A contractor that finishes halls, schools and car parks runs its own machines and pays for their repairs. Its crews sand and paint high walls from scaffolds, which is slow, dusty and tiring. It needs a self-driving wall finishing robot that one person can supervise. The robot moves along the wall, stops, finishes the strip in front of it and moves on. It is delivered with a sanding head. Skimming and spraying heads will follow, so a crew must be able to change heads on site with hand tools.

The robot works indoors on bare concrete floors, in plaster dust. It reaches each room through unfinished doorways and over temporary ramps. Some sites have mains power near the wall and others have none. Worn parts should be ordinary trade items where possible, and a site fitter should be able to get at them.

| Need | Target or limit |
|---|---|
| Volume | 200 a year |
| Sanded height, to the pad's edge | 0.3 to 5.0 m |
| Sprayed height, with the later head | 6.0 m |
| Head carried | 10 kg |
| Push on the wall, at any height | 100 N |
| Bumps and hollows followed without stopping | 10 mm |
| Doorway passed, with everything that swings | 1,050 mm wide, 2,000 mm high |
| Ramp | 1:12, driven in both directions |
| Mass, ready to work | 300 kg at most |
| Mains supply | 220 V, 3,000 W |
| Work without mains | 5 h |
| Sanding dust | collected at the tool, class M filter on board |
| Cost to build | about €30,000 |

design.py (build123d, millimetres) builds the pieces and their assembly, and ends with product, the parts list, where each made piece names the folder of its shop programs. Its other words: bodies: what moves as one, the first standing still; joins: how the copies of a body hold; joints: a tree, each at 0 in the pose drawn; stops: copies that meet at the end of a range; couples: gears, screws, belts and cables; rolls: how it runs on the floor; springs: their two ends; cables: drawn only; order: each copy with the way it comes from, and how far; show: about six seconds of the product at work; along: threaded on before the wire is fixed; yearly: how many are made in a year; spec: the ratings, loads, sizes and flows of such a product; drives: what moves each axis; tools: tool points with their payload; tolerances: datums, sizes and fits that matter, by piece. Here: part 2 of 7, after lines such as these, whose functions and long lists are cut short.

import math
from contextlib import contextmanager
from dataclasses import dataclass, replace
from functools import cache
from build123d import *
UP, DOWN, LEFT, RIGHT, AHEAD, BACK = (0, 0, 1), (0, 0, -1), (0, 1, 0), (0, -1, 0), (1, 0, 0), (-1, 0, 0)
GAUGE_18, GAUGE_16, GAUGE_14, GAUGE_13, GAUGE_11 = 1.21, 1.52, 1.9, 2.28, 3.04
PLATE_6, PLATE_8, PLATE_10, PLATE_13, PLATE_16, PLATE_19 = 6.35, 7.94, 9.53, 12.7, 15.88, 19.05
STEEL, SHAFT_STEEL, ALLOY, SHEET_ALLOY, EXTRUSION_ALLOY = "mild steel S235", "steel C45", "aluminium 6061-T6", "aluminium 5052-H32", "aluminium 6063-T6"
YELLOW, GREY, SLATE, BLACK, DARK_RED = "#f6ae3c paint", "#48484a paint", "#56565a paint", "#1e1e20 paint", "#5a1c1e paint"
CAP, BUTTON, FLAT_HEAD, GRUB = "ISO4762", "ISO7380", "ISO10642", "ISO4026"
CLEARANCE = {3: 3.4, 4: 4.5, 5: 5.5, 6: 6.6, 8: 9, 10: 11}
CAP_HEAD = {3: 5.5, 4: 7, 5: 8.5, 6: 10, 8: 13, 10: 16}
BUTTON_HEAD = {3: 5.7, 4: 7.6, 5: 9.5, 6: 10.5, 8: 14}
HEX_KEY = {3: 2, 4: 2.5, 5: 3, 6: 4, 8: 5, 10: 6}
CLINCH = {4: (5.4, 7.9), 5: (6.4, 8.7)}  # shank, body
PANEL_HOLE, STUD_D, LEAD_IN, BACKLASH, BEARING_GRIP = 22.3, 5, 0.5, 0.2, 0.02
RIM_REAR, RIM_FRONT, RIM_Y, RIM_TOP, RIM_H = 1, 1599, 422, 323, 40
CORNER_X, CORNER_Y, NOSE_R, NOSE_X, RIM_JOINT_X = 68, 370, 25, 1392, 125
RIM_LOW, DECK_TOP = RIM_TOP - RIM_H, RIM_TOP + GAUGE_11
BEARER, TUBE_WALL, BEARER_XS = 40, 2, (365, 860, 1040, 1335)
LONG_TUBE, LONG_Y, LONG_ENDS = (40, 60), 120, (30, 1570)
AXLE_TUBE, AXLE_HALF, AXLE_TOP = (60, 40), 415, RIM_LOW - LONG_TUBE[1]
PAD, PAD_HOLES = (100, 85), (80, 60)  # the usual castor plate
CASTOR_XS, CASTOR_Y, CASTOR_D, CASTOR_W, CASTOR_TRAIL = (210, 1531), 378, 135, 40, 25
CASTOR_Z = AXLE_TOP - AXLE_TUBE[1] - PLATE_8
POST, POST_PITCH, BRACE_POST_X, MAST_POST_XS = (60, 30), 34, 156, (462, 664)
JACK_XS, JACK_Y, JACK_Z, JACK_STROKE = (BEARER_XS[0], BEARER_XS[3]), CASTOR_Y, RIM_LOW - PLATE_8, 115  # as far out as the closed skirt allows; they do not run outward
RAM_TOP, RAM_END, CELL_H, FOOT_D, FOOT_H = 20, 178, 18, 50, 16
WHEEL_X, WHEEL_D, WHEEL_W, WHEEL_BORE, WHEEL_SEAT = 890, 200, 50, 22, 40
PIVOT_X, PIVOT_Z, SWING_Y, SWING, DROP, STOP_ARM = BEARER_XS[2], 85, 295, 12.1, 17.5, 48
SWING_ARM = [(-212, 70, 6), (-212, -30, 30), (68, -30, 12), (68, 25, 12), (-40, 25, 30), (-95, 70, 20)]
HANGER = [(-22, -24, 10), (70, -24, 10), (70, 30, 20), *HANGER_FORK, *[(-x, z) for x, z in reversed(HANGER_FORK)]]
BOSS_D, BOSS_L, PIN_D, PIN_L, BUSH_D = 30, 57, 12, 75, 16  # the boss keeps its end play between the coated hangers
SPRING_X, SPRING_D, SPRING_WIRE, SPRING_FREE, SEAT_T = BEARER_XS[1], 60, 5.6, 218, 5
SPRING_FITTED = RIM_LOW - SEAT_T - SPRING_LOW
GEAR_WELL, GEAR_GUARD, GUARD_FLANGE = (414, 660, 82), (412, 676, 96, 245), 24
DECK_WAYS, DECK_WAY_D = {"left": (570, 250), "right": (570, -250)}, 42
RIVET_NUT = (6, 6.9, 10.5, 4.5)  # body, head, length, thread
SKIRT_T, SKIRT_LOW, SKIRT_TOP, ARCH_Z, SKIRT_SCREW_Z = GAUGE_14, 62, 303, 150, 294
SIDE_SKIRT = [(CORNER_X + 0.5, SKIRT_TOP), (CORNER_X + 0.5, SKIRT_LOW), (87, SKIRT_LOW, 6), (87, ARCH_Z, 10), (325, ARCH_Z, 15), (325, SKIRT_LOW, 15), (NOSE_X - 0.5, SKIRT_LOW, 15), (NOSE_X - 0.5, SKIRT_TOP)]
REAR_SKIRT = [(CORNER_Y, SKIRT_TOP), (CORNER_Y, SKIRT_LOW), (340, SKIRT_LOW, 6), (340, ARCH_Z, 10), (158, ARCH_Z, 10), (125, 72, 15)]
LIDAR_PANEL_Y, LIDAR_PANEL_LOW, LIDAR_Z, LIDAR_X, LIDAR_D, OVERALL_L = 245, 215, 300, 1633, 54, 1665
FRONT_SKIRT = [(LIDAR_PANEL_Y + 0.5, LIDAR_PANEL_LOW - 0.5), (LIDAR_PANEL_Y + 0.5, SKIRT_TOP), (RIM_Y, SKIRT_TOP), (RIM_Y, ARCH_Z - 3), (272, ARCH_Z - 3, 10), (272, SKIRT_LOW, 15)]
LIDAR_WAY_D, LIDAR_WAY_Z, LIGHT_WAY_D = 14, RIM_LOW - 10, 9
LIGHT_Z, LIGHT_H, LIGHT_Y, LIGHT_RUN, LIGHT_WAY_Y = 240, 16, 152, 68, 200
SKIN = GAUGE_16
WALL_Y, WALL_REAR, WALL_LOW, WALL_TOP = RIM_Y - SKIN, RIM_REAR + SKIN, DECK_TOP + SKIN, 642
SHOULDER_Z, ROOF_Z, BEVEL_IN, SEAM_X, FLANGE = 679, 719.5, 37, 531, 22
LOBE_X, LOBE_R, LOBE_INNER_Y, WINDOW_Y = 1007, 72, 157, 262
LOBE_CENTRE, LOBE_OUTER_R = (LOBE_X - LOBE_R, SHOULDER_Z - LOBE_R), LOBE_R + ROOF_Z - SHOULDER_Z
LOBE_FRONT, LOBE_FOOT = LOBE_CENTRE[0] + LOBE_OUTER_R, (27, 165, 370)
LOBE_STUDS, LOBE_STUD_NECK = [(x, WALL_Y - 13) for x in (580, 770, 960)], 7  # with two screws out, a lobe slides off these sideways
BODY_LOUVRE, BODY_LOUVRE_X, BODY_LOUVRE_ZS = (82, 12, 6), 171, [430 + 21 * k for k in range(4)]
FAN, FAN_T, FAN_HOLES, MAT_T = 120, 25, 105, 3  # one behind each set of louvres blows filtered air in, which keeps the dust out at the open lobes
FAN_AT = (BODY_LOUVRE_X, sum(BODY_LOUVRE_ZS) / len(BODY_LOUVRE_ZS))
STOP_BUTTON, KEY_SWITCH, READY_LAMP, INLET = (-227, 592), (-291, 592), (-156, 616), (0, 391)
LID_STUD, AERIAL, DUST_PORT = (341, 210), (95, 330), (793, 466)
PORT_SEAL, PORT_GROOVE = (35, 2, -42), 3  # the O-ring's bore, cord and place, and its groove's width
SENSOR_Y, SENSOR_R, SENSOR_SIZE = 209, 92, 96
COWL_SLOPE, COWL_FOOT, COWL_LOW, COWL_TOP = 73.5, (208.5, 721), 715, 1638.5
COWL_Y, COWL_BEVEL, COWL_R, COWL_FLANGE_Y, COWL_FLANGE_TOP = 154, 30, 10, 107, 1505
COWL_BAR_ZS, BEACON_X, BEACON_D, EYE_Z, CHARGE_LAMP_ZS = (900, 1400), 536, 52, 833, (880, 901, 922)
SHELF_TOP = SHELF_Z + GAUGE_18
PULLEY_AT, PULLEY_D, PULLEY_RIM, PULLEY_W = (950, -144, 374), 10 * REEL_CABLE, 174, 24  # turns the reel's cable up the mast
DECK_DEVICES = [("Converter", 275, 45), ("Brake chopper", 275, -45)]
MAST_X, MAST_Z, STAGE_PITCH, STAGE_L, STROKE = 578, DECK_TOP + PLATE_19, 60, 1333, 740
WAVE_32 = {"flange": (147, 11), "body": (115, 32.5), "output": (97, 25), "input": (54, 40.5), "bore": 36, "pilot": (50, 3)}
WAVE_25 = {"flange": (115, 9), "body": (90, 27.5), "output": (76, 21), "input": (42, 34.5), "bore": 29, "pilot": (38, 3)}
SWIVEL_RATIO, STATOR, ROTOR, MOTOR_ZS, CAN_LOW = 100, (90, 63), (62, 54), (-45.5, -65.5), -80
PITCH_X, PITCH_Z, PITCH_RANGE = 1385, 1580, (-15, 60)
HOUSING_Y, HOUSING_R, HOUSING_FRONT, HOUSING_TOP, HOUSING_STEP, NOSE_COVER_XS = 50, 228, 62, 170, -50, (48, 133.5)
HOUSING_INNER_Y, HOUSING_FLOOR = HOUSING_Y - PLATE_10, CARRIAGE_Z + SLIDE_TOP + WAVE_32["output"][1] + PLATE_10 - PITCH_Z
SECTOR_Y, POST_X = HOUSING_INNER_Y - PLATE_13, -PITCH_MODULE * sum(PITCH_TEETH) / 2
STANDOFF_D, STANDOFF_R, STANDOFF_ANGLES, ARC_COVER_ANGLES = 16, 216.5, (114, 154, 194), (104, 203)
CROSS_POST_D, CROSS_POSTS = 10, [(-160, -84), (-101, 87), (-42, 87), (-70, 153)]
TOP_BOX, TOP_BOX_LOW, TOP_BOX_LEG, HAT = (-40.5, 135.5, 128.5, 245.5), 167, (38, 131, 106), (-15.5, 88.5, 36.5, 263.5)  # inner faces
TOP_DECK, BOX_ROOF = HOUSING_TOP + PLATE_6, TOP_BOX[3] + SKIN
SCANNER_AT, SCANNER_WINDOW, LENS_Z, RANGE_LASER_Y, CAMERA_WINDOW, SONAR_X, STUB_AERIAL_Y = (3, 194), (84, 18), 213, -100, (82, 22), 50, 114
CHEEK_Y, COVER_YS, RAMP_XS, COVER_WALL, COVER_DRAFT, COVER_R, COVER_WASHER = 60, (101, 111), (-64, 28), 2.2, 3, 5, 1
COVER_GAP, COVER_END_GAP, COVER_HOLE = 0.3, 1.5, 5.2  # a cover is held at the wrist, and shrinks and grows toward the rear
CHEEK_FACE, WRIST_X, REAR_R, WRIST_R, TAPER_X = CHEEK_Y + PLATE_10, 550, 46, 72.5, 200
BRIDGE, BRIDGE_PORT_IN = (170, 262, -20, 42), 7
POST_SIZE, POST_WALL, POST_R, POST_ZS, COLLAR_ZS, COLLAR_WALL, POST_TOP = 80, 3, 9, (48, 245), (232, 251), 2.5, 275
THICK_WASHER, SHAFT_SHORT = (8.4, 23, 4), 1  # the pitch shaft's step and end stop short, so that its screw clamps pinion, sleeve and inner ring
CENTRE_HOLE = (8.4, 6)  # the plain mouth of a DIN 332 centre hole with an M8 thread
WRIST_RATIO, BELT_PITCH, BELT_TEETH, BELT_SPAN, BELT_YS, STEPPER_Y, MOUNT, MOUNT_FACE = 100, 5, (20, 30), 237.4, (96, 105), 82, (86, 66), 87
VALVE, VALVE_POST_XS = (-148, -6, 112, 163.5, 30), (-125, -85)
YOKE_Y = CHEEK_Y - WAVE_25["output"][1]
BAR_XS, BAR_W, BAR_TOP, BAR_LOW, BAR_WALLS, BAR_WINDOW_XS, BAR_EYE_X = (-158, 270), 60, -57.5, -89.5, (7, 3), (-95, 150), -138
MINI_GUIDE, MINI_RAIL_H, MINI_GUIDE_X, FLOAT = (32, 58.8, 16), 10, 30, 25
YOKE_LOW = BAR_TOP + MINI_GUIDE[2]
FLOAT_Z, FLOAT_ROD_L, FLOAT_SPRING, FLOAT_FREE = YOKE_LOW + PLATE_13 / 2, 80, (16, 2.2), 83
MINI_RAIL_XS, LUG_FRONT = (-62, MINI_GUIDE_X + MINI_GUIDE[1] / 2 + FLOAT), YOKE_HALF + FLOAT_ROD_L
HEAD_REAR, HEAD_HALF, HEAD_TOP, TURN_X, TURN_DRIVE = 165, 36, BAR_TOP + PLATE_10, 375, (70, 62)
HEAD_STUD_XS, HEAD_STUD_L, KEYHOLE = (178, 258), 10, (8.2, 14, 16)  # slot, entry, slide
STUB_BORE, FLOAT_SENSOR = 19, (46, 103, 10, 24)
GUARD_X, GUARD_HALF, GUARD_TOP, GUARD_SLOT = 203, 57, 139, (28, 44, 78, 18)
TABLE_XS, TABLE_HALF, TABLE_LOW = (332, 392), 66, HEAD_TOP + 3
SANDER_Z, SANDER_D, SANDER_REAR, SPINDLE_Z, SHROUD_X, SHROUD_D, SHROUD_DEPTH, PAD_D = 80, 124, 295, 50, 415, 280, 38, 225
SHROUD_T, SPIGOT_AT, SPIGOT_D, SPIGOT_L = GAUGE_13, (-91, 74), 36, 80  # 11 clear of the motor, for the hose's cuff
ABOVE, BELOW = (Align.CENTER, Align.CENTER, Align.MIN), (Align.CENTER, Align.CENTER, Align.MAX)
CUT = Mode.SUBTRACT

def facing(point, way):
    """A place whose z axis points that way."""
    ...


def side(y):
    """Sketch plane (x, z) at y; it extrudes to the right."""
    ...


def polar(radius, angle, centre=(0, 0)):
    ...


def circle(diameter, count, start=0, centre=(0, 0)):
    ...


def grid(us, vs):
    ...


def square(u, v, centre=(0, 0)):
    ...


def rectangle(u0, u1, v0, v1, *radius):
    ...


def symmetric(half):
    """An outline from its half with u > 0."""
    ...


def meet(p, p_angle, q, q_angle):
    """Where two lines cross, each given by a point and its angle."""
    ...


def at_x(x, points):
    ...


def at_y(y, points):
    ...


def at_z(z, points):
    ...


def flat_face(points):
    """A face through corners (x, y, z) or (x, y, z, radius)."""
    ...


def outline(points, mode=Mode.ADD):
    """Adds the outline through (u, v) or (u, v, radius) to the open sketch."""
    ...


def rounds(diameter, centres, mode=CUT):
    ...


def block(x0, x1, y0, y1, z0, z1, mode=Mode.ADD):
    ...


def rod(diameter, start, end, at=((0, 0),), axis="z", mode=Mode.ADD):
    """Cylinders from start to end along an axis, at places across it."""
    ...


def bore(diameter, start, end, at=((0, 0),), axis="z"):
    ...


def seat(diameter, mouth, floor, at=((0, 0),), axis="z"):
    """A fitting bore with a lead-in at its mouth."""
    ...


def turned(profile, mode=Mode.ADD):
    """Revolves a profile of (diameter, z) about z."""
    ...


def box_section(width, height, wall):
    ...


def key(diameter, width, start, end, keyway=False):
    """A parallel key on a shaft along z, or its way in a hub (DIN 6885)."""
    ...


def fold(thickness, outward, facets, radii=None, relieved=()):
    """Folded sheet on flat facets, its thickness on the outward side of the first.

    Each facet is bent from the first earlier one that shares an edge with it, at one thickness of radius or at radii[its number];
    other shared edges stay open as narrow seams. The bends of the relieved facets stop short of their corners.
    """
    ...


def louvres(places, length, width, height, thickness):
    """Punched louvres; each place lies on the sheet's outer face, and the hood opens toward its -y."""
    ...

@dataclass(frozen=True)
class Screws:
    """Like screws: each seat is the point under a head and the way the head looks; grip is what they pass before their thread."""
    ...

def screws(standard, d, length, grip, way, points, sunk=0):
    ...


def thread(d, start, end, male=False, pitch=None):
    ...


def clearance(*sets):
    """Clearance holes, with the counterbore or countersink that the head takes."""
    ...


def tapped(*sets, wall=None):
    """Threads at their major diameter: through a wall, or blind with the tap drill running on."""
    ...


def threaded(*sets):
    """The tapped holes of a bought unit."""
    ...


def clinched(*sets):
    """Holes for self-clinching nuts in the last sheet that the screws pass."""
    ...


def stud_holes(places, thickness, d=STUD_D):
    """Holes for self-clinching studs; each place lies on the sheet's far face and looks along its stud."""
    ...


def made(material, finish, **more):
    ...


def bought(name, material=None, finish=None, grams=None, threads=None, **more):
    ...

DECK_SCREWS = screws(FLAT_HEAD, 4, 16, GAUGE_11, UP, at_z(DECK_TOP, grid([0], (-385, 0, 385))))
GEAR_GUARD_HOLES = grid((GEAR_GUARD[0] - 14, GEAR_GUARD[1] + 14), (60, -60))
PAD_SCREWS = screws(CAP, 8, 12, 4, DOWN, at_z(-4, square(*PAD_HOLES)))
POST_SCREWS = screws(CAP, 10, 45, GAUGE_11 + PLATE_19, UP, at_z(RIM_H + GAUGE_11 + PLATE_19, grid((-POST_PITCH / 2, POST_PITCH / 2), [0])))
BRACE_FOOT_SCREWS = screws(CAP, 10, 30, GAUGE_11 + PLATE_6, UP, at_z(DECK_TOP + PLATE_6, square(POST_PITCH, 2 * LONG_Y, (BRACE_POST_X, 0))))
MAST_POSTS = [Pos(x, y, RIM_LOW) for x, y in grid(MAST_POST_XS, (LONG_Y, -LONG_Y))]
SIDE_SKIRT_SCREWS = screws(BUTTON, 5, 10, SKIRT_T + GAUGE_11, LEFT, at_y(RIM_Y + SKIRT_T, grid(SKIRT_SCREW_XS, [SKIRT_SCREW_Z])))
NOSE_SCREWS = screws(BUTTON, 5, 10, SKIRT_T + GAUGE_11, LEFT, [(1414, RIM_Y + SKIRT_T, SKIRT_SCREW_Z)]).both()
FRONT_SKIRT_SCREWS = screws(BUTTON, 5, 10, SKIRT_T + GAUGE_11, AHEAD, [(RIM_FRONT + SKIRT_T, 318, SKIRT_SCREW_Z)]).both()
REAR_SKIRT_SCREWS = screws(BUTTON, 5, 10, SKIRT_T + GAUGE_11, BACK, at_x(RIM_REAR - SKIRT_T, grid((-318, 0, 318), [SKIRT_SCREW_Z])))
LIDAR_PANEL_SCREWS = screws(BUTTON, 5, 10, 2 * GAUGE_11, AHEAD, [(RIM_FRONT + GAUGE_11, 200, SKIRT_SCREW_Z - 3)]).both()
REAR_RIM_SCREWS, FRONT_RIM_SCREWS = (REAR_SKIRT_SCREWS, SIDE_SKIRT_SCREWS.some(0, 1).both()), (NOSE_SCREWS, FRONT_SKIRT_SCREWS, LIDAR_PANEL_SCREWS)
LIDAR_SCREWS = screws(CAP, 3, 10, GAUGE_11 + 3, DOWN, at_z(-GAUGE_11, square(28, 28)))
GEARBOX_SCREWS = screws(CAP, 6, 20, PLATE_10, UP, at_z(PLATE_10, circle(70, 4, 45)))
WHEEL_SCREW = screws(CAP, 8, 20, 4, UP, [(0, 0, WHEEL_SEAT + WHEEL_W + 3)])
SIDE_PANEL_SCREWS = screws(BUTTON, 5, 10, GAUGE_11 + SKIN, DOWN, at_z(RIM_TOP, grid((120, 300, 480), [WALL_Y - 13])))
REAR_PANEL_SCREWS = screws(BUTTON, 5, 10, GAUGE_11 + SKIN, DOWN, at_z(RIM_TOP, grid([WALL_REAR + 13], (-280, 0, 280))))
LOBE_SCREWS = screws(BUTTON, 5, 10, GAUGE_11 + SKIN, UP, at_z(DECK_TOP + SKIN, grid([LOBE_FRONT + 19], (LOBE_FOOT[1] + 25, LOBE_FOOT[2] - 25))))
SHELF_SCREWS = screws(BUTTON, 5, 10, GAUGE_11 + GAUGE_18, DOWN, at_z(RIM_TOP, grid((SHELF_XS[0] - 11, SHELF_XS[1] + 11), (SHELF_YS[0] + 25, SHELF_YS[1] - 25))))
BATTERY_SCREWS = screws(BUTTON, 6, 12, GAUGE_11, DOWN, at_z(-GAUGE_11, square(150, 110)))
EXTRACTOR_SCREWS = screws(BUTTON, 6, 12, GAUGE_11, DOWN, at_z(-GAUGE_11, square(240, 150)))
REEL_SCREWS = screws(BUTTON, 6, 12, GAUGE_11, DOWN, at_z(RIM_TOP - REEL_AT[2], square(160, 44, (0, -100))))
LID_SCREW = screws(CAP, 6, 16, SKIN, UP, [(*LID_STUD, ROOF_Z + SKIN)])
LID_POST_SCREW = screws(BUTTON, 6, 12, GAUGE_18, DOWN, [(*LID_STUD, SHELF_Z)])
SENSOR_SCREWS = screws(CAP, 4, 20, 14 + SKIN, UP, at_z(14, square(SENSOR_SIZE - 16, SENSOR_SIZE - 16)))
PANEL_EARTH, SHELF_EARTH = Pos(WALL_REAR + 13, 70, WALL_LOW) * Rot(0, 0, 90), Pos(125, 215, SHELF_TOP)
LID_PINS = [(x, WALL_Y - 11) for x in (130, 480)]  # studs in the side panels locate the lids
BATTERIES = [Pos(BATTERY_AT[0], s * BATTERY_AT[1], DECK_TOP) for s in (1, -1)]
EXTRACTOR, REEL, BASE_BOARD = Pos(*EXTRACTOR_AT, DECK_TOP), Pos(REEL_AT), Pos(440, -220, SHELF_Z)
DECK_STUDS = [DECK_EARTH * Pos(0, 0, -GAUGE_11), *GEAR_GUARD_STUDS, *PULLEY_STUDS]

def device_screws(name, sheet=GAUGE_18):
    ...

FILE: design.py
SWIVEL_OUTPUT_SCREWS = screws(CAP, 5, 18, PLATE_10, UP, at_z(WAVE_32["output"][1] + PLATE_10, circle(72, 12, 15)))
HUB_LOW = MOTOR_ZS[1] - 7
ROTOR_HUB_SCREWS = screws(CAP, 3, 40, -WAVE_32["input"][1] - HUB_LOW, DOWN, at_z(HUB_LOW, circle(45, 4, 45)))
CAN_LID_SCREWS = screws(BUTTON, 3, 10, 3, AHEAD, [(STATOR[0] / 2 + 3, 0, CAN_LOW + 3.5)]).at(Rot(0, 0, 45), Rot(0, 0, 225))
ARM = Pos(PITCH_X, 0, PITCH_Z)
WRIST = ARM * Pos(WRIST_X, 0, 0)
STANDOFFS = [side(0).location * Rot(0, 0, a) * Pos(STANDOFF_R, 0, 0) for a in STANDOFF_ANGLES]
FLOOR_SCREWS = screws(CAP, 5, 16, 4, DOWN, at_z(HOUSING_FLOOR - 4, grid((-185, -125, -45, 25), [HOUSING_Y - PLATE_10 / 2])), PLATE_10 - 4).both()
STANDOFF_SCREW = screws(BUTTON, 6, 20, PLATE_10, UP, [(0, 0, HOUSING_Y)])
SECTOR_SCREW = screws(BUTTON, 6, 35, PLATE_10 + PLATE_13, DOWN, [(0, 0, -HOUSING_Y)])
CROSS_POST_PLACES = [facing(p, LEFT) for p in at_y(0, CROSS_POSTS)]
CROSS_POST_SCREWS = screws(BUTTON, 4, 20, PLATE_10, UP, [(0, 0, HOUSING_Y)]).at(Pos(), Rot(180, 0, 0))
ARC_SCREW = screws(BUTTON, 4, 10, SKIN, AHEAD, [(STANDOFF_D / 2 + SKIN, 0, PLATE_13 / 2)])
NOSE_COVER_SCREWS = screws(BUTTON, 4, 10, SKIN, LEFT, at_y(HOUSING_Y + SKIN, grid([55], (-72, 130)))).both()
TOP_DECK_SCREWS = screws(CAP, 5, 16, PLATE_6, UP, at_z(TOP_DECK, grid((-25, 45), [HOUSING_Y - PLATE_10 / 2]))).both()
TOP_BOX_SCREWS = screws(BUTTON, 3, 10, SKIN, LEFT, at_y(TOP_BOX[2] + SKIN, grid([99], [TOP_DECK - PLATE_6 / 2]))).both()
CAMERA_SCREWS = screws(BUTTON, 3, 12, PLATE_6, DOWN, at_z(HOUSING_TOP, grid([120], (-22, 22))))
RANGE_LASER_SCREWS = screws(BUTTON, 3, 12, PLATE_6, DOWN, at_z(HOUSING_TOP, grid((85, 125), [RANGE_LASER_Y])))
SCANNER_SCREW = screws(BUTTON, 3, 6, SKIN, RIGHT, [(SCANNER_AT[0], -TOP_BOX[2] - SKIN, TOP_BOX_LEG[1] + 10)])
LINE_LASER_SCREWS = screws(BUTTON, 3, 6, SKIN, DOWN, at_z(TOP_BOX[3], grid((35, 75), [0])))
HAT_SCREWS = screws(BUTTON, 3, 6, SKIN, UP, at_z(HAT[3] + SKIN, grid((45, 65), [0])))
PITCH_DRIVE_SCREWS = screws(CAP, 6, 20, PLATE_10, RIGHT, at_y(-CHEEK_FACE, circle(62, 4, 45, (POST_X, 0))))
PITCH_SHAFT_SCREW = screws(CAP, 8, 20, THICK_WASHER[2] + SHAFT_SHORT + CENTRE_HOLE[1], UP, [(0, 0, THICK_WASHER[2])])  # 10 Nm
POST_SCREWS_LOW = screws(BUTTON, 4, 10, POST_WALL, LEFT, at_y(POST_SIZE / 2, grid((POST_X - 20, POST_X + 20), [POST_ZS[0] + 10]))).both()
COLLAR_SCREWS = screws(BUTTON, 4, 16, POST_WALL + COLLAR_WALL, AHEAD, [(POST_X + POST_SIZE / 2 + COLLAR_WALL, 0, POST_ZS[1] - 6)]).at(Pos(), Pos(2 * POST_X, 0, 0) * Rot(0, 0, 180))
BRIDGE_PORTS = grid((BRIDGE[0] + BRIDGE_PORT_IN, BRIDGE[1] - BRIDGE_PORT_IN), (BRIDGE[2] + BRIDGE_PORT_IN, BRIDGE[3] - BRIDGE_PORT_IN))
BRIDGE_SCREWS = screws(CAP, 6, 25, PLATE_10, LEFT, at_y(CHEEK_FACE, BRIDGE_PORTS))
COVER_EDGE = math.tan(math.radians(COVER_DRAFT))
COVER_SCREWS = Screws(BUTTON, 3, 10, COVER_WASHER + COVER_WALL + COVER_GAP + 0.13, tuple(
    (Vector(x, CHEEK_Y + PLATE_10 / 2, 0) + Vector(way) * (reach + COVER_WASHER - COVER_EDGE * PLATE_10 / 2), (Vector(way) + Vector(0, COVER_EDGE, 0)).normalized())
    for x, way, reach in ((-200, UP, REAR_R), (100, UP, REAR_R), (-200, DOWN, REAR_R), (100, DOWN, REAR_R), (WRIST_X, AHEAD, WRIST_R))))
WRIST_GEAR, STEPPER = facing((WRIST_X, CHEEK_Y, 0), RIGHT), facing((WRIST_X - BELT_SPAN, STEPPER_Y, 0), LEFT)
WRIST_GEAR_SCREWS = screws(CAP, 4, 18, WAVE_25["flange"][1], UP, at_z(WAVE_25["flange"][1], circle(102, 12, 15)))
WRIST_OUTPUT_SCREWS = screws(CAP, 4, 18, PLATE_10, UP, at_z(WAVE_25["output"][1] + PLATE_10, circle(50, 16, 11.25)))
PULLEY_SCREWS = screws(CAP, 3, 14, 8.5, DOWN, at_z(-WAVE_25["input"][1] - 8.5, circle(35.5, 4, 45)), 3.5)
STEPPER_SCREWS = screws(BUTTON, 4, 12, MOUNT_FACE - STEPPER_Y, UP, at_z(MOUNT_FACE - STEPPER_Y, square(47.14, 47.14)))  # NEMA 23
MOUNT_SCREWS = screws(CAP, 4, 25, MOUNT_FACE - CHEEK_FACE, UP, at_z(MOUNT_FACE - STEPPER_Y, square(73, 44)))
PULLEY_GRUB = screws(GRUB, 4, 6, 0, LEFT, [(0, 9.5, 9.5)])
VALVE_SCREWS = screws(CAP, 5, 60, VALVE[2] + 8 - CHEEK_FACE, LEFT, at_y(VALVE[2] + 8, grid(VALVE_POST_XS, [0])), VALVE[3] - VALVE[2] - 8)
VALVE_COVER_SCREWS = screws(BUTTON, 4, 8, SKIN, LEFT, at_y(VALVE[3] + SKIN, square(36, 32, (-105, 0))))
YOKE_SCREWS = screws(CAP, 5, 18, PLATE_10, LEFT, at_y(YOKE_Y, grid((-51, -29, 29, 51), [FLOAT_Z])))
MINI_GUIDES, MINI_RAIL = [Pos(s * MINI_GUIDE_X, 0, BAR_TOP) * Rot(0, 0, 90) for s in (1, -1)], Pos(sum(MINI_RAIL_XS) / 2, 0, BAR_TOP) * Rot(0, 0, 90)
MINI_GUIDE_SCREWS = screws(CAP, 3, 12, 8.5, UP, at_z(MINI_GUIDE[2] + 8.5, square(25, 25)), PLATE_13 - 8.5)
MINI_RAIL_SCREWS = screws(CAP, 3, 10, 5.5, UP, at_z(5.5, grid([0], (-60, -20, 20, 60))), 4.5)
LUG_FOOT_SCREWS = screws(CAP, 5, 16, 10, UP, at_z(BAR_TOP + 10, grid([100], (-14, 14))))
FLOAT_SENSOR_SCREWS = screws(CAP, 3, 10, 4, UP, at_z(YOKE_LOW + PLATE_13 + 4, grid((49.5, 56), [FLOAT_SENSOR[2]])))
HEAD_SCREWS = screws(CAP, 6, 16, PLATE_10, UP, at_z(HEAD_TOP, grid(HEAD_STUD_XS, (-18, 18))))
GUARD_SCREWS = screws(BUTTON, 5, 12, GAUGE_11, UP, at_z(HEAD_TOP + GAUGE_11, [(GUARD_X + 19, 28)])).both()
TURN_DRIVE_SCREWS = screws(CAP, 4, 12, 5, UP, at_z(BAR_TOP + 5, circle(58, 4, 45, (TURN_X, 0))), PLATE_10 - 5)
TABLE_SCREWS = screws(CAP, 4, 16, PLATE_10, UP, at_z(TABLE_LOW + PLATE_10, circle(26, 4, 45, (TURN_X, 0))))
UPRIGHT_FACE = TABLE_XS[1] + PLATE_10
UPRIGHT_SCREWS = screws(BUTTON, 5, 20, PLATE_10, AHEAD, at_x(UPRIGHT_FACE, grid((-30, 30), [TABLE_LOW + PLATE_10 / 2])))
STRUT_LOW_SCREW = screws(BUTTON, 4, 12, GAUGE_11, LEFT, [(TABLE_XS[0] + 20, TABLE_HALF + GAUGE_11, TABLE_LOW + PLATE_10 / 2)])
STRUT_SCREWS = screws(BUTTON, 4, 12, GAUGE_11, LEFT, at_y(TABLE_HALF + GAUGE_11, grid([UPRIGHT_FACE - PLATE_10 / 2], (-10, 40))))
SPINDLE = facing((SHROUD_X, 0, SPINDLE_Z), AHEAD)
SANDER_SCREWS = screws(CAP, 5, 18, PLATE_10, UP, at_z(UPRIGHT_FACE - SHROUD_X, circle(80, 4, 45)))
SHROUD_SCREWS = screws(BUTTON, 4, 10, SHROUD_T, UP, at_z(SHROUD_T, circle(46, 4)))


# ---- Standard parts


@cache
def make_screw(standard, d, length):
    tip = min(0.12 * d, 0.6)
    head = {
        CAP: [(d, 0), (CAP_HEAD[d], 0), (CAP_HEAD[d], 0.9 * d), (0.9 * CAP_HEAD[d], d)],
        BUTTON: [(d, 0), (BUTTON_HEAD.get(d), 0), (BUTTON_HEAD.get(d), 0.1 * d), (1.5 * d, 0.35 * d), (0.8 * d, 0.55 * d)],
        FLAT_HEAD: [(d, -0.62 * d), (2.24 * d, 0)],
        GRUB: [(d, 0)],
    }[standard]
    top, socket = head[-1][1], {CAP: HEX_KEY.get(d + 1 + (d > 5), 8), GRUB: d / 2}.get(standard, HEX_KEY[d])
    with BuildPart() as screw:
        turned([(0, -length), (d - 2 * tip, -length), (d, tip - length), *head, (0, top)])
        with BuildSketch(Plane.XY.offset(top)):
            RegularPolygon(socket / 2, 6, major_radius=False)
        extrude(amount=-0.45 * d, mode=CUT)
    return screw.part


def clinch_nut(d):
    shank, body = CLINCH[d]
    with BuildPart() as nut:
        turned([(d, -0.9), (shank, -0.9), (shank, 0), (body, 0), (body, 2), (d, 2)])
    return nut.part


@bought("CLINCH M4")
def make_clinch_nut_4():
    return clinch_nut(4)


@bought("CLINCH M5")
def make_clinch_nut_5():
    return clinch_nut(5)


def hex_nut(d, flats, height):
    with BuildPart() as nut:
        with BuildSketch():
            RegularPolygon(flats / 2, 6, major_radius=False)
            Circle(d / 2, mode=CUT)
        extrude(amount=height)
    return nut.part


def lock_nut(d, flats, height):
    with BuildPart() as nut:
        add(hex_nut(d, flats, height))
        turned([(d, height), (0.94 * flats, height), (0.8 * flats, height + 0.3 * d), (d, height + 0.3 * d)])  # holds the nylon ring
    return nut.part


@bought("ISO10511 M4")
def make_nut_4():
    return lock_nut(4, 7, 3.8)


@bought("ISO7040 M5")
def make_nut_5():
    return lock_nut(5, 8, 4.7)


@bought("ISO7040 M8")
def make_nut_8():
    return lock_nut(8, 13, 6.8)


@bought("ISO4035 M10")
def make_thin_nut_10():
    return hex_nut(10, 16, 5)


@bought("ISO7040 M10")
def make_nut_10():
    return lock_nut(10, 16, 8.4)


def clinch_stud(d, length):
    with BuildPart() as stud:  # it holds by a ribbed head, pressed flush into the sheet
        Cylinder(d / 2, length, align=ABOVE)
        chamfer(stud.edges().sort_by(Axis.Z)[-1], 0.6)
    return stud.part


@bought("STUD M4x35")
def make_stud_4():
    return clinch_stud(4, 35)


@bought("STUD M5x12")
def make_stud_5():
    return clinch_stud(STUD_D, 12)


@bought("ISO4032 M12")
def make_nut_12():
    return hex_nut(12, 18, 10.8)


@bought("panel nut M22 x 1.5", "brass", "nickel", 9, [thread(22, (0, 0, 0), (0, 0, 5), pitch=1.5)])
def make_panel_nut():
    return hex_nut(22, 27, 5)


def ring(inside, outside, width):
    with BuildPart() as part:
        turned([(inside, 0), (outside, 0), (outside, width), (inside, width)])
    return part.part


def bearing_ring(sizes, inner):
    d, outside, width = sizes
    split = d + 0.32 * (outside - d)
    return ring(d, split, width) if inner else ring(split + 0.1, outside, width)


@bought("extra large washer ISO 7094, M8, 9 x 28 x 3", "steel", "zinc steel", 13)
def make_shaft_washer():
    return ring(9, 28, 3)


@bought("extra large washer ISO 7094, M6, 6.6 x 22 x 2", "steel", "zinc steel", 5.4)
def make_gear_washer():
    return ring(6.6, 22, 2)


def flanged_bush(inside, outside, length, flange, lip):
    with BuildPart() as bush:
        turned([(inside, lip), (flange, lip), (flange, 0), (outside, 0), (outside, -length), (inside, -length)])
    return bush.part


def motor_frame(size, top, length):
    """A servo's square body below top, with its brake, encoder cap and plugs on the +y side."""
    extrude(flat_face(at_z(top, rectangle(-size / 2, size / 2, -size / 2, size / 2, size / 7))), amount=0.8 * length, dir=DOWN)
    rod(size - 4, top - 0.8 * length, top - length)
    for z in (0.55, 0.72):
        block(-8, 8, size / 2 - 1, size / 2 + 6, top - z * length - 7, top - z * length + 7)


def eye_bolt(d, shank, eye, collar):
    with BuildPart() as bolt:
        rod(d, -shank, 0)
        turned([(0, 0), (2.5 * d, 0), (2.5 * d, 0.3 * collar), (1.3 * d, collar), (0, collar)])
        with Locations(Pos(0, 0, collar + eye / 2 - 0.55 * d) * Rot(0, 90, 0)):
            Torus(eye / 2 - 0.4 * d, 0.4 * d)
    return bolt.part

# ---- Frame, welded


def rim_band(path):
    return [[(*a, RIM_LOW), (*b, RIM_LOW), (*b, RIM_TOP), (*a, RIM_TOP)] for a, b in zip(path, path[1:])]


@made(STEEL, GREY)
def make_rear_rim():
    half = [(RIM_JOINT_X, RIM_Y), (CORNER_X, RIM_Y), (RIM_REAR, CORNER_Y)]
    with BuildPart() as rim:
        add(fold(GAUGE_11, RIGHT, rim_band([*half, *[(x, -y) for x, y in reversed(half)]])))
        clinched(*REAR_RIM_SCREWS)
    return rim.part


@made(STEEL, GREY)
def make_side_rim():
    with BuildPart() as rim:
        block(RIM_JOINT_X, NOSE_X, -GAUGE_11, 0, RIM_LOW, RIM_TOP)
        clinched(SIDE_SKIRT_SCREWS.at(Pos(0, -RIM_Y, 0)))
    return rim.part


@made(STEEL, GREY)
def make_front_rim():
    with BuildPart() as rim:
        add(fold(GAUGE_11, RIGHT, rim_band([(NOSE_X, RIM_Y), (RIM_FRONT, RIM_Y), (RIM_FRONT, -RIM_Y), (NOSE_X, -RIM_Y)]), {1: NOSE_R, 2: NOSE_R}))
        clinched(*FRONT_RIM_SCREWS)
    return rim.part


@made(STEEL, GREY)
def make_long_tube():
    with BuildPart() as tube:
        with BuildSketch(Plane.YZ.offset(LONG_ENDS[0])):
            box_section(*LONG_TUBE, TUBE_WALL)
        extrude(amount=LONG_ENDS[1] - LONG_ENDS[0])
    return tube.part


@made(STEEL, GREY)
def make_bearer():
    with BuildPart() as tube:
        with BuildSketch(Plane.XZ):
            box_section(BEARER, BEARER, TUBE_WALL)
        extrude(amount=RIM_Y - GAUGE_11, both=True)
        with Locations(*DECK_SCREWS.at(Pos(0, 0, BEARER / 2 - RIM_TOP)).places(GAUGE_11)):
            CounterSinkHole(RIVET_NUT[0] / 2, RIVET_NUT[1] / 2, 2 * TUBE_WALL, 90)
    return tube.part


@bought("blind rivet nut M4, small countersunk head, sheet 0.5-3, steel", "steel", "zinc steel", 1.1, [thread(4, (0, 0, RIVET_NUT[3] - RIVET_NUT[2]), (0, 0, -RIVET_NUT[2]))])
def make_rivet_nut():
    body, head, length, threaded_length = RIVET_NUT
    with BuildPart() as nut:  # as it is before setting
        turned([(4.7, 0), (head, 0), (body, (body - head) / 2), (body, -length), (4, -length), (4, threaded_length - length), (4.7, threaded_length - length)])
    return nut.part


@made(STEEL, GREY)
def make_axle_tube():
    with BuildPart() as tube:
        with BuildSketch(Plane.XZ):
            box_section(*AXLE_TUBE, TUBE_WALL)
        extrude(amount=AXLE_HALF, both=True)
    return tube.part


@made(STEEL, GREY)
def make_mounting_pad():
    with BuildPart() as pad:
        with BuildSketch():
            RectangleRounded(*PAD, 8)
        extrude(amount=PLATE_8)
        tapped(PAD_SCREWS, wall=PLATE_8)
    return pad.part


@made(STEEL, GREY)
def make_frame_post():
    with BuildPart() as post:
        Box(*POST, RIM_H, align=ABOVE)
        tapped(POST_SCREWS)
    return post.part


@made(STEEL, GREY)
def make_wheel_hanger():
    with BuildPart() as plate:
        with BuildSketch(side(PLATE_6 / 2)):
            outline(HANGER)
            rounds(PIN_D + 0.2, [(0, 0), (STOP_ARM, 0)])
        extrude(amount=PLATE_6)
    return plate.part


@made(STEEL, GREY)
def make_spring_seat():
    spigot = SPRING_D - 2 * SPRING_WIRE - 2
    with BuildPart() as disc:
        turned([(0, 0), (SPRING_D, 0), (SPRING_D, SEAT_T), (spigot, SEAT_T), (spigot - 4, SEAT_T + 8), (0, SEAT_T + 8)])
    return disc.part


@made(SHEET_ALLOY, GREY)
def make_deck():
    half = [(RIM_REAR, CORNER_Y), (CORNER_X, RIM_Y), (RIM_FRONT, RIM_Y, NOSE_R + GAUGE_11)]
    with BuildPart() as deck:
        with BuildSketch(Plane.XY.offset(RIM_TOP)):
            outline([*half, *[(p[0], -p[1], *p[2:]) for p in reversed(half)]])
            outline(rectangle(*GEAR_WELL[:2], -GEAR_WELL[2], GEAR_WELL[2], 20), CUT)
            rounds(DECK_WAY_D, DECK_WAYS.values())
            with Locations(PULLEY_AT[:2]):
                RectangleRounded(PULLEY_W + 4, PULLEY_D, 3, mode=CUT)
            rounds(STUD_D, [(x, s * y) for x, y in LOBE_STUDS for s in (1, -1)])
        extrude(amount=GAUGE_11)
        clearance(DECK_SCREWS.at(*[Pos(x, 0, 0) for x in BEARER_XS]), POST_SCREWS.at(*MAST_POSTS), BRACE_FOOT_SCREWS)
        clearance(SIDE_PANEL_SCREWS.both(), REAR_PANEL_SCREWS, SHELF_SCREWS.both())
        clearance(BATTERY_SCREWS.at(*BATTERIES), EXTRACTOR_SCREWS.at(EXTRACTOR), REEL_SCREWS.at(REEL))
        clearance(*[device_screws(name, GAUGE_11).at(Pos(x, y, DECK_TOP)) for name, x, y in DECK_DEVICES])
        clinched(LOBE_SCREWS.both())
        stud_holes(DECK_STUDS, GAUGE_11)
    return deck.part


@bought("push-in grommet for a 42 hole", "rubber", "black rubber", 6)
def make_deck_grommet():
    return flanged_bush(DECK_WAY_D - 4, DECK_WAY_D, GAUGE_11, DECK_WAY_D + 6, 2)


@bought("self-clinching keyhole stud for a 5 hole, neck 7 x 1.8, head 12", "steel", "zinc steel", 3)
def make_lobe_stud():
    with BuildPart() as stud:
        turned([(0, -GAUGE_11), (STUD_D, -GAUGE_11), (STUD_D, 0), (LOBE_STUD_NECK, 0), (LOBE_STUD_NECK, 1.8), (10, 1.8), (12, 2.5), (12, 4), (0, 4)])
    return stud.part


@made(SHEET_ALLOY, GREY)
def make_gear_guard():
    x0, x1, y, floor = GEAR_GUARD
    walls = [*[at_x(x, rectangle(-y, y, floor, RIM_TOP)) for x in (x0, x1)], *[at_y(s * y, rectangle(x0, x1, floor, RIM_TOP - 4)) for s in (1, -1)]]
    flanges = [at_z(RIM_TOP, rectangle(x, x + s * GUARD_FLANGE, -y, y)) for x, s in ((x0, -1), (x1, 1))]
    with BuildPart() as guard:
        add(fold(GAUGE_18, DOWN, [at_z(floor, rectangle(x0, x1, -y, y)), *walls, *flanges]))
        bore(CLEARANCE[STUD_D], RIM_TOP, RIM_TOP - GAUGE_18, GEAR_GUARD_HOLES)
    return guard.part


# ---- Running gear

CASTOR = "swivel castor, top plate 100 x 85, 135 x 40 polyurethane, 200 kg"
CASTOR_AXLE = (CASTOR_TRAIL, CASTOR_D / 2 - CASTOR_Z)


@bought(CASTOR, "steel", "zinc steel", 350)
def make_castor_plate():
    with BuildPart() as plate:
        with BuildSketch():
            RectangleRounded(*PAD, 8)
        extrude(amount=-PAD_SCREWS.grip)
        turned([(0, -4), (66, -4), (70, -18), (16, -18), (16, -31.2), (24, -31.2), (22, -35), (0, -35)])  # race and king pin
        clearance(PAD_SCREWS)
    return plate.part


@bought(CASTOR, "steel", SLATE, 550)
def make_castor_fork():
    x, z = CASTOR_AXLE
    with BuildPart() as fork:
        with BuildSketch(side(25.5)):
            outline([(-30, -24), (32, -24), (32, -34), (x + 14, z - 13, 12), (x - 22, z - 13, 12), (-22, z + 40, 30)])
        extrude(amount=51)
        block(-40, 60, -21.2, 21.2, -31, z - 20, CUT)
        rod(70, -26, -18.1)
        bore(16.2, -32, -18)
        rod(12, -27, 27, [CASTOR_AXLE], "y")
    return fork.part


@bought(CASTOR, "polyurethane", "#66666a plastic", 600)
def make_castor_wheel():
    half = [(12.1, 21), (96, 21), (108, 18), (112, CASTOR_W / 2), (CASTOR_D, CASTOR_W / 2, 9)]  # with thread guards
    with BuildPart() as wheel:
        turned([*half, *[(p[0], -p[1], *p[2:]) for p in reversed(half)]])
    return wheel.part


@made(STEEL, BLACK)
def make_swing_arm():
    axle = (WHEEL_X - PIVOT_X, WHEEL_D / 2 - PIVOT_Z)
    with BuildPart() as arm:
        with BuildSketch(side(PLATE_10 / 2)):
            outline(SWING_ARM)
            rounds(BOSS_D + 0.2, [(0, 0)])
            rounds(50.4, [axle])
            SlotArc(Edge.make_circle(STOP_ARM, Plane.XY, -DROP, SWING), PIN_D + 0.2, mode=CUT)  # its ends stop the swing
        extrude(amount=PLATE_10)
        clearance(GEARBOX_SCREWS.at(facing((axle[0], -PLATE_10 / 2, axle[1]), LEFT)))
    return arm.part


@made(STEEL, BLACK)
def make_pivot_boss():
    with BuildPart() as boss:
        Cylinder(BOSS_D / 2, BOSS_L)
        seat(BUSH_D, BOSS_L / 2, 0)
        seat(BUSH_D, -BOSS_L / 2, 0)
    return boss.part


@bought("flanged sintered bush 12 x 16 x 18, flange 22 x 2", "sintered bronze", "bronze", 14)
def make_pivot_bush():
    return flanged_bush(PIN_D + 0.05, BUSH_D, 16, 22, 2)


@bought("shoulder screw ISO 7379, 12 x 75, M10", "alloy steel", "blackened steel", 92, [thread(10, (0, 0, -PIN_L), (0, 0, -PIN_L - 16), True)])
def make_pivot_pin():
    with BuildPart() as pin:
        turned([(0, 9), (18, 9), (18, 0), (PIN_D, 0), (PIN_D, -PIN_L + 0.1), (10, -PIN_L + 0.1), (10, -PIN_L - 16), (0, -PIN_L - 16)])
        with BuildSketch(Plane.XY.offset(9)):
            RegularPolygon(3, 6, major_radius=False)
        extrude(amount=-5, mode=CUT)
    return pin.part


@made("spring steel", "blackened steel")
def make_wheel_spring():
    return ring(SPRING_D - 2 * SPRING_WIRE, SPRING_D, SPRING_FITTED)  # 7.4 N/mm from 8.3 working coils: each wheel bears 890 N on a level floor, and 380 N at its full drop


WHEEL_DRIVE = "servo gear motor 48 V 400 W, planetary 30:1, with brake and encoder"


@bought(WHEEL_DRIVE, "aluminium", BLACK, 3600, GEARBOX_SCREWS.threads())
def make_wheel_motor():
    with BuildPart() as case:
        with BuildSketch():
            RectangleRounded(80, 80, 10)
        extrude(amount=-90)
        rod(50, 0, WHEEL_SEAT - 3)
        motor_frame(60, -90, 150)
        bore(30.1, -20, WHEEL_SEAT)
        threaded(GEARBOX_SCREWS)
    return case.part


@bought(WHEEL_DRIVE, "alloy steel", "bright steel", 450, WHEEL_SCREW.threads())
def make_wheel_shaft():
    with BuildPart() as shaft:
        rod(30, -19.9, WHEEL_SEAT)
        rod(WHEEL_BORE, WHEEL_SEAT, WHEEL_SEAT + WHEEL_W - 1)
        key(WHEEL_BORE, 6, WHEEL_SEAT + 4, WHEEL_SEAT + WHEEL_W - 5)
        threaded(WHEEL_SCREW)
    return shaft.part


@bought("drive wheel 200 x 50, polyurethane on aluminium, bore 22 with keyway, 350 kg", "polyurethane", "#3c3c3e plastic", 1700)
def make_drive_wheel():
    half = [(WHEEL_BORE, WHEEL_W / 2), (48, WHEEL_W / 2), (56, 8), (150, 8), (160, WHEEL_W / 2), (WHEEL_D, WHEEL_W / 2, 6)]
    with BuildPart() as wheel:
        turned([*half, *[(p[0], -p[1], *p[2:]) for p in reversed(half)]])
        key(WHEEL_BORE, 6, -WHEEL_W / 2, WHEEL_W / 2, keyway=True)
    return wheel.part


JACK = f"linear actuator, self-locking screw jack Tr20 x 4, 24 V 40 W, 2.5 kN, stroke {JACK_STROKE}, with end switches, wiper and a socket for the load cell"


@bought(JACK, "aluminium", BLACK, 1300)
def make_jack_case():
    with BuildPart() as case:
        with BuildSketch():
            RectangleRounded(*PAD, 8)
        extrude(amount=-PAD_SCREWS.grip)
        with BuildSketch(Plane.XY.offset(-PAD_SCREWS.grip)):  # gear case
            outline(rectangle(-26, 26, -82, 26, 20))
        extrude(amount=-33)
        with BuildSketch(Plane.XY.offset(-37)):
            RectangleRounded(52, 52, 8)
        extrude(amount=-133)
        rod(44, -37, -125, [(0, -56)])  # motor
        block(-19.1, 19.1, -19.1, 19.1, -RAM_TOP, -RAM_TOP - 15 - JACK_STROKE, CUT)
        block(-15.1, 15.1, -15.1, 15.1, -70, -RAM_END, CUT)
        clearance(PAD_SCREWS)
    return case.part


@bought(JACK, "steel", "bright steel", 450, [thread(12, (0, 0, -RAM_END), (0, 0, 16 - RAM_END))])
def make_jack_ram():
    with BuildPart() as ram:
        block(-19, 19, -19, 19, -RAM_TOP, -RAM_TOP - 15)
        block(-15, 15, -15, 15, -RAM_TOP, -RAM_END)
        bore(12, -RAM_END, 16 - RAM_END)
    return ram.part


@bought("compression load cell 3 kN, M12, 24 V, 0 to 3 V out, with coiled lead and plug", "stainless steel", "stainless steel", 140, [thread(12, (0, 0, 0), (0, 0, 13), True), thread(12, (0, 0, -CELL_H), (0, 0, 14 - CELL_H))])
def make_load_cell():
    with BuildPart() as cell:
        turned([(0, 13), (12, 13), (12, 0), (38, 0), (40, -2), (40, -CELL_H), (12, -CELL_H), (12, 14 - CELL_H), (0, 14 - CELL_H)])
    return cell.part


@bought(f"levelling foot {FOOT_D}, M12 x 12, rubber sole", "steel", "black rubber", 100, [thread(12, (0, 0, 0), (0, 0, 12), True)])
def make_jack_foot():
    with BuildPart() as foot:
        turned([(0, 12), (12, 12), (12, 0), (28, 0), (FOOT_D, -9), (FOOT_D, -FOOT_H), (0, -FOOT_H)])
    return foot.part


# ---- Skirts


@made(SHEET_ALLOY, YELLOW)
def make_left_skirt():
    with BuildPart() as skirt:
        add(fold(SKIRT_T, LEFT, [at_y(RIM_Y, SIDE_SKIRT), at_z(SKIRT_LOW, rectangle(350, NOSE_X - 25, RIM_Y, RIM_Y - 16))]))
        clearance(SIDE_SKIRT_SCREWS)
    return skirt.part


@made(SHEET_ALLOY, YELLOW)
def make_right_skirt():
    return mirror(make_left_skirt(), Plane.XZ)


@made(SHEET_ALLOY, YELLOW)
def make_rear_skirt():
    corners = [[(RIM_REAR, s * CORNER_Y, SKIRT_LOW), (CORNER_X - 0.8, s * (RIM_Y - 0.6), SKIRT_LOW), (CORNER_X - 0.8, s * (RIM_Y - 0.6), SKIRT_TOP), (RIM_REAR, s * CORNER_Y, SKIRT_TOP)] for s in (1, -1)]
    with BuildPart() as skirt:
        add(fold(SKIRT_T, BACK, [at_x(RIM_REAR, symmetric(REAR_SKIRT)), *corners]))
        clearance(REAR_SKIRT_SCREWS)
        bore(LIGHT_WAY_D, -1, 2, grid((LIGHT_WAY_Y, -LIGHT_WAY_Y), [LIGHT_Z]), "x")
    return skirt.part


@made(SHEET_ALLOY, YELLOW)
def make_front_skirt():
    returns = [at_y(s * RIM_Y, rectangle(NOSE_X + 0.5, RIM_FRONT, ARCH_Z - 3, SKIRT_TOP)) for s in (1, -1)]
    with BuildPart() as skirt:
        add(fold(SKIRT_T, AHEAD, [at_x(RIM_FRONT, symmetric(FRONT_SKIRT)), *returns], dict.fromkeys((1, 2), NOSE_R + GAUGE_11)))
        clearance(NOSE_SCREWS, FRONT_SKIRT_SCREWS)
    return skirt.part


@bought("LED light strip in silicone, 16 x 5, 24 V 3 W, self-adhesive", "silicone", "white plastic", 30)
def make_light_strip():
    slant, x = math.degrees(math.atan2(RIM_Y - CORNER_Y, CORNER_X - RIM_REAR)), RIM_REAR - SKIRT_T
    inner, outer = [meet((RIM_REAR - t, 0), 90, polar(t, slant + 90, (RIM_REAR, CORNER_Y)), slant) for t in (SKIRT_T, SKIRT_T + 5)]
    with BuildPart() as strip:
        with BuildSketch():
            outline([(x, LIGHT_Y), inner, polar(LIGHT_RUN, slant, inner), (*polar(LIGHT_RUN + 2, slant, outer), 3), (*outer, 6), (x - 5, LIGHT_Y, 3)])
        extrude(amount=LIGHT_H / 2, both=True)
    return strip.part


@bought("push-in grommet for a 9 hole", "rubber", "black rubber", 0.3)
def make_light_grommet():
    return flanged_bush(4.5, LIGHT_WAY_D, SKIRT_T, LIGHT_WAY_D + 3, 1.5)


LIDAR = Pos(LIDAR_X, 0, LIDAR_Z)


@made(SHEET_ALLOY, GREY)
def make_lidar_panel():
    reach = OVERALL_L - LIDAR_X
    shelf = at_z(LIDAR_Z, [(RIM_FRONT, reach), (OVERALL_L, reach, reach), (OVERALL_L, -reach, reach), (RIM_FRONT, -reach)])
    with BuildPart() as panel:
        add(fold(GAUGE_11, AHEAD, [at_x(RIM_FRONT, rectangle(-LIDAR_PANEL_Y, LIDAR_PANEL_Y, LIDAR_PANEL_LOW, LIDAR_Z)), shelf]))
        clearance(LIDAR_PANEL_SCREWS, LIDAR_SCREWS.at(LIDAR))
        bore(LIDAR_WAY_D, LIDAR_Z - GAUGE_11, LIDAR_Z, [(LIDAR_X, 0)])
        bore(LIDAR_WAY_D, RIM_FRONT, RIM_FRONT + GAUGE_11, [(0, LIDAR_WAY_Z)], "x")
    return panel.part


@bought("push-in grommet for a 14 hole, with cord grip", "rubber", "black rubber", 1)
def make_lidar_grommet():
    return flanged_bush(6, LIDAR_WAY_D, 3, LIDAR_WAY_D + 4, 1.5)


@made(ALLOY, YELLOW)
def make_lidar_collar():
    with BuildPart() as cup:
        turned([(LIDAR_WAY_D, 0), (LIDAR_D + 8, 0), (LIDAR_D + 8, 33), (LIDAR_D + 6, 34), (LIDAR_D + 1, 34), (LIDAR_D + 1, 3), (LIDAR_WAY_D, 3)])
        clearance(LIDAR_SCREWS)
    return cup.part


@bought("scanning lidar, 270 degrees, 24 V 4 W, Ethernet", "aluminium", "#8c8c90 plastic", 180, LIDAR_SCREWS.threads())
def make_lidar():
    with BuildPart() as lidar:
        turned([(0, 3), (LIDAR_D, 3), (LIDAR_D, 38), (LIDAR_D - 4, 38), (LIDAR_D + 2, 60), (LIDAR_D + 4, 60), (LIDAR_D + 4, 69, 3), (0, 69)])
        threaded(LIDAR_SCREWS)
    return lidar.part


# ---- Body


@made(SHEET_ALLOY, GREY)
def make_left_panel():
    x0, x1 = CORNER_X + 1, SEAM_X - 0.5
    wall = at_y(WALL_Y, rectangle(x0, x1, WALL_LOW, WALL_TOP - SKIN))
    with BuildPart() as panel:
        add(fold(SKIN, LEFT, [wall, *[at_z(z, rectangle(x0, x1, WALL_Y, WALL_Y - FLANGE)) for z in (WALL_LOW, WALL_TOP - SKIN)]]))
        louvres([Plane((BODY_LOUVRE_X, RIM_Y, z), BACK, LEFT).location for z in BODY_LOUVRE_ZS], *BODY_LOUVRE, SKIN)
        clinched(SIDE_PANEL_SCREWS)
        bore(STUD_D, WALL_TOP - SKIN, WALL_TOP, LID_PINS)
        bore(4, WALL_Y, RIM_Y, square(FAN_HOLES, FAN_HOLES, FAN_AT), "y")
    return panel.part


@made(SHEET_ALLOY, GREY)
def make_right_panel():
    return mirror(make_left_panel(), Plane.XZ)


def lamp_slot(length):
    SlotOverall(length + 0.4, 10.4)


@made(SHEET_ALLOY, GREY)
def make_rear_panel():
    corners = [[(WALL_REAR, s * CORNER_Y, DECK_TOP), (CORNER_X + 0.5, s * WALL_Y, DECK_TOP), (CORNER_X + 0.5, s * WALL_Y, WALL_TOP), (WALL_REAR, s * CORNER_Y, WALL_TOP)] for s in (1, -1)]
    flanges = [at_z(z, rectangle(WALL_REAR, WALL_REAR + FLANGE, 20 - CORNER_Y, CORNER_Y - 20)) for z in (WALL_LOW, WALL_TOP - SKIN)]
    with BuildPart() as panel:
        add(fold(SKIN, BACK, [at_x(WALL_REAR, rectangle(-CORNER_Y, CORNER_Y, WALL_LOW, WALL_TOP - SKIN)), *corners, *flanges]))
        with BuildSketch(Plane.YZ):
            rounds(PANEL_HOLE, [STOP_BUTTON, KEY_SWITCH, INLET], Mode.ADD)
            with Locations(READY_LAMP):
                lamp_slot(50)
        extrude(amount=WALL_REAR, mode=CUT)
        clinched(REAR_PANEL_SCREWS)
        stud_holes([PANEL_EARTH * Pos(0, 0, -SKIN)], SKIN)
    return panel.part


def cowl_point(inward, through, angle):
    """Where the cowl's back line, or a line so far inside it, crosses another."""
    return meet(polar(inward, COWL_SLOPE - 90, COWL_FOOT), COWL_SLOPE, through, angle)


def lid(aerial):
    slant = math.degrees(math.atan2(WALL_Y - CORNER_Y, CORNER_X + 0.5 - WALL_REAR))
    lines = [((WALL_REAR, 0), 90), ((WALL_REAR, CORNER_Y), slant), ((0, WALL_Y), 0)]

    def path(inward):
        moved = [(polar(inward, angle - 90, point), angle) for point, angle in lines]
        return [(WALL_REAR + inward, 0.5), meet(*moved[0], *moved[1]), meet(*moved[1], *moved[2]), (SEAM_X - 0.5, WALL_Y - inward)]

    band = lambda low, z0, high, z1: [[(*a, z0), (*b, z0), (*d, z1), (*c, z1)] for a, b, c, d in zip(low, low[1:], high, high[1:])]
    back, cheek = (cowl_point(inward - 3, (0, COWL_LOW), 0)[0] for inward in (0, COWL_BEVEL))
    top = at_z(ROOF_Z, [*path(BEVEL_IN), (SEAM_X - 0.5, LOBE_INNER_Y), (cheek, LOBE_INNER_Y), (back, LOBE_INNER_Y - COWL_BEVEL), (back, 0.5)])
    ledge = at_z(WALL_TOP + SKIN, rectangle(CORNER_X + 20, SEAM_X - 0.5, WALL_Y, WALL_Y - 18))
    with BuildPart() as cover:
        add(fold(SKIN, UP, [top, *band(path(BEVEL_IN), ROOF_Z, path(0), SHOULDER_Z), *band(path(0), SHOULDER_Z, path(0), WALL_TOP + SKIN), ledge], relieved=(1, 2, 3)))
        clearance(LID_SCREW)
        bore(6.5, WALL_TOP, WALL_TOP + SKIN, LID_PINS)
        if aerial:
            bore(PANEL_HOLE, ROOF_Z, ROOF_Z + SKIN, [AERIAL])
    return cover.part


@made(SHEET_ALLOY, GREY)
def make_left_lid():
    return lid(aerial=True)


@made(SHEET_ALLOY, GREY)
def make_right_lid():
    return mirror(lid(aerial=False), Plane.XZ)


@made(ALLOY, "aluminium")
def make_lid_post():
    with BuildPart() as post:
        Cylinder(8, ROOF_Z - SHELF_TOP, align=ABOVE)
        tapped(*[s.at(Pos(-LID_STUD[0], -LID_STUD[1], -SHELF_TOP)) for s in (LID_SCREW, LID_POST_SCREW)])
    return post.part


def lobe_side(port):
    (x, z), x0, y = LOBE_CENTRE, SEAM_X + 0.5, WALL_Y - BEVEL_IN
    wall = at_y(WALL_Y, [(x0, WALL_LOW), (LOBE_X, WALL_LOW), (LOBE_X, SHOULDER_Z, LOBE_R), (x0, SHOULDER_Z)])
    top = [(x0, WALL_Y, SHOULDER_Z), (x, WALL_Y, SHOULDER_Z), (x, y, ROOF_Z), (x0, y, ROOF_Z)]
    front = [(LOBE_X, WALL_Y, WALL_LOW), (LOBE_X, WALL_Y, z), (LOBE_FRONT, y, z), (LOBE_FRONT, y, WALL_LOW)]
    with BuildPart() as panel:
        add(fold(SKIN, LEFT, [wall, top, front, at_z(WALL_LOW, rectangle(x0, LOBE_X - 15, WALL_Y, WALL_Y - FLANGE))]))
        with BuildSketch(Plane.XY.offset(WALL_LOW)):
            with Locations(*[(u, v - FLANGE / 2) for u, v in LOBE_STUDS]):
                SlotCenterToCenter(FLANGE, LOBE_STUD_NECK + 0.5, 90)
        extrude(amount=-SKIN, mode=CUT)
        if port:
            bore(38.2, WALL_Y, RIM_Y, [DUST_PORT], "y")
    return panel.part


@made(SHEET_ALLOY, GREY)
def make_left_lobe_side():
    return lobe_side(port=True)


@made(SHEET_ALLOY, GREY)
def make_right_lobe_side():
    return mirror(lobe_side(port=False), Plane.XZ)


@made(SHEET_ALLOY, GREY)
def make_left_lobe_top():
    (x, z), y = LOBE_CENTRE, WALL_Y - BEVEL_IN
    top = at_z(ROOF_Z, [(SEAM_X + 0.5, LOBE_INNER_Y), (x - 6, LOBE_INNER_Y), (x - 6, WINDOW_Y), (LOBE_FRONT, WINDOW_Y), (LOBE_FRONT, y), (SEAM_X + 0.5, y)])
    front = at_x(LOBE_FRONT, [(LOBE_INNER_Y, DECK_TOP), (y, DECK_TOP), (y, ROOF_Z), (WINDOW_Y, ROOF_Z), (WINDOW_Y, z - 6), (LOBE_INNER_Y, z - 6)])
    foot = at_z(DECK_TOP, rectangle(LOBE_FRONT, LOBE_FRONT + LOBE_FOOT[0], *LOBE_FOOT[1:]))
    with BuildPart() as panel:
        add(fold(SKIN, UP, [top, front, foot], {1: LOBE_OUTER_R}))
        clearance(LOBE_SCREWS)
    return panel.part


@made(SHEET_ALLOY, GREY)
def make_right_lobe_top():
    return mirror(make_left_lobe_top(), Plane.XZ)


def cone_section(small, large, depth):
    """The section of a bevel that turns a corner: from the small radius at z = 0 to the large at -depth."""
    out = polar(SKIN, math.degrees(math.atan2(large - small, depth)))
    return [(small, 0), (large, -depth), (large + out[0], -depth), (large + out[0], out[1] - depth), (small + out[0], out[1]), (small, out[1])]


def cone_corner(small, large, depth, angle):
    with BuildPart() as corner:
        with BuildSketch(Plane.XZ.rotated((0, 0, -angle / 2))):
            outline(cone_section(small, large, depth))
        revolve(axis=Axis.Z, revolution_arc=angle)
    return corner.part


@made(SHEET_ALLOY, GREY)
def make_lobe_corner():
    return cone_corner(LOBE_R, LOBE_OUTER_R, BEVEL_IN, 90)


SENSOR_AT = polar(SENSOR_R, 45, LOBE_CENTRE)
SENSOR = facing((SENSOR_AT[0], 0, SENSOR_AT[1]), (1, 0, 1))


@made(SHEET_ALLOY, BLACK)
def make_sensor_bracket():
    knee, end, half = meet(SENSOR_AT, 135, (LOBE_FRONT, 0), 90), polar(SENSOR_SIZE / 2 + 2, 135, SENSOR_AT), SENSOR_SIZE / 2 + 1
    slope = [(knee[0], -half, knee[1]), (knee[0], half, knee[1]), (end[0], half, end[1]), (end[0], -half, end[1])]
    with BuildPart() as bracket:
        add(fold(SKIN, BACK, [at_x(LOBE_FRONT, rectangle(-half, half, knee[1] - 60, knee[1])), slope]))
        clinched(SENSOR_SCREWS.at(SENSOR))
        with Locations(SENSOR):
            Hole(10, 2)
    return bracket.part


LOBE_SENSOR = "laser range camera with window, 24 V 3 W, Ethernet"


@bought(LOBE_SENSOR, "aluminium", "#78787c paint", 220)
def make_lobe_sensor():
    with BuildPart() as case:
        with BuildSketch():
            RectangleRounded(SENSOR_SIZE, SENSOR_SIZE, 5)
        extrude(amount=SENSOR_SCREWS.grip - SKIN)
        block(-27, 27, -27, 27, 9, 15, CUT)
        clearance(SENSOR_SCREWS)
    return case.part


@bought(LOBE_SENSOR, "glass", "black plastic", 12)
def make_lobe_sensor_glass():
    with BuildPart() as glass:
        block(-27, 27, -27, 27, 9, 11)
    return glass.part

@made(ALLOY, SLATE)
def make_dust_port():
    with BuildPart() as port:
        turned([(32, 3), (54, 3), (56, 2), (56, 0), (38, 0), (38, -47), (36, -48), (32, -48)])  # takes a 32 mm hose cuff
        turned([(d, PORT_SEAL[2] + s * PORT_GROOVE / 2) for d, s in ((PORT_SEAL[0], 1), (40, 1), (40, -1), (PORT_SEAL[0], -1))], CUT)
    return port.part


@bought("ORING 35x2")
def make_port_seal():
    with BuildPart() as seal:  # squeezed 20% in the extractor's inlet
        Torus((PORT_SEAL[0] + PORT_SEAL[1]) / 2, PORT_SEAL[1] / 2)
    return seal.part


# ---- Cowl and braces

COWL_FRONT = MAST_X - GAUGE_11 - SKIN
COWL_CENTRE = cowl_point(COWL_BEVEL + COWL_R, (0, COWL_TOP - COWL_BEVEL - COWL_R), 0)
COWL_SCREWS = screws(BUTTON, 5, 10, GAUGE_11 + SKIN, AHEAD, at_x(MAST_X, grid([131], COWL_BAR_ZS)))
BACKWARD = (-math.sin(math.radians(COWL_SLOPE)), 0, math.cos(math.radians(COWL_SLOPE)))


def on_cowl_back(z):
    x, _ = cowl_point(-SKIN, (0, z), 0)
    return facing((x, 0, z), BACKWARD)
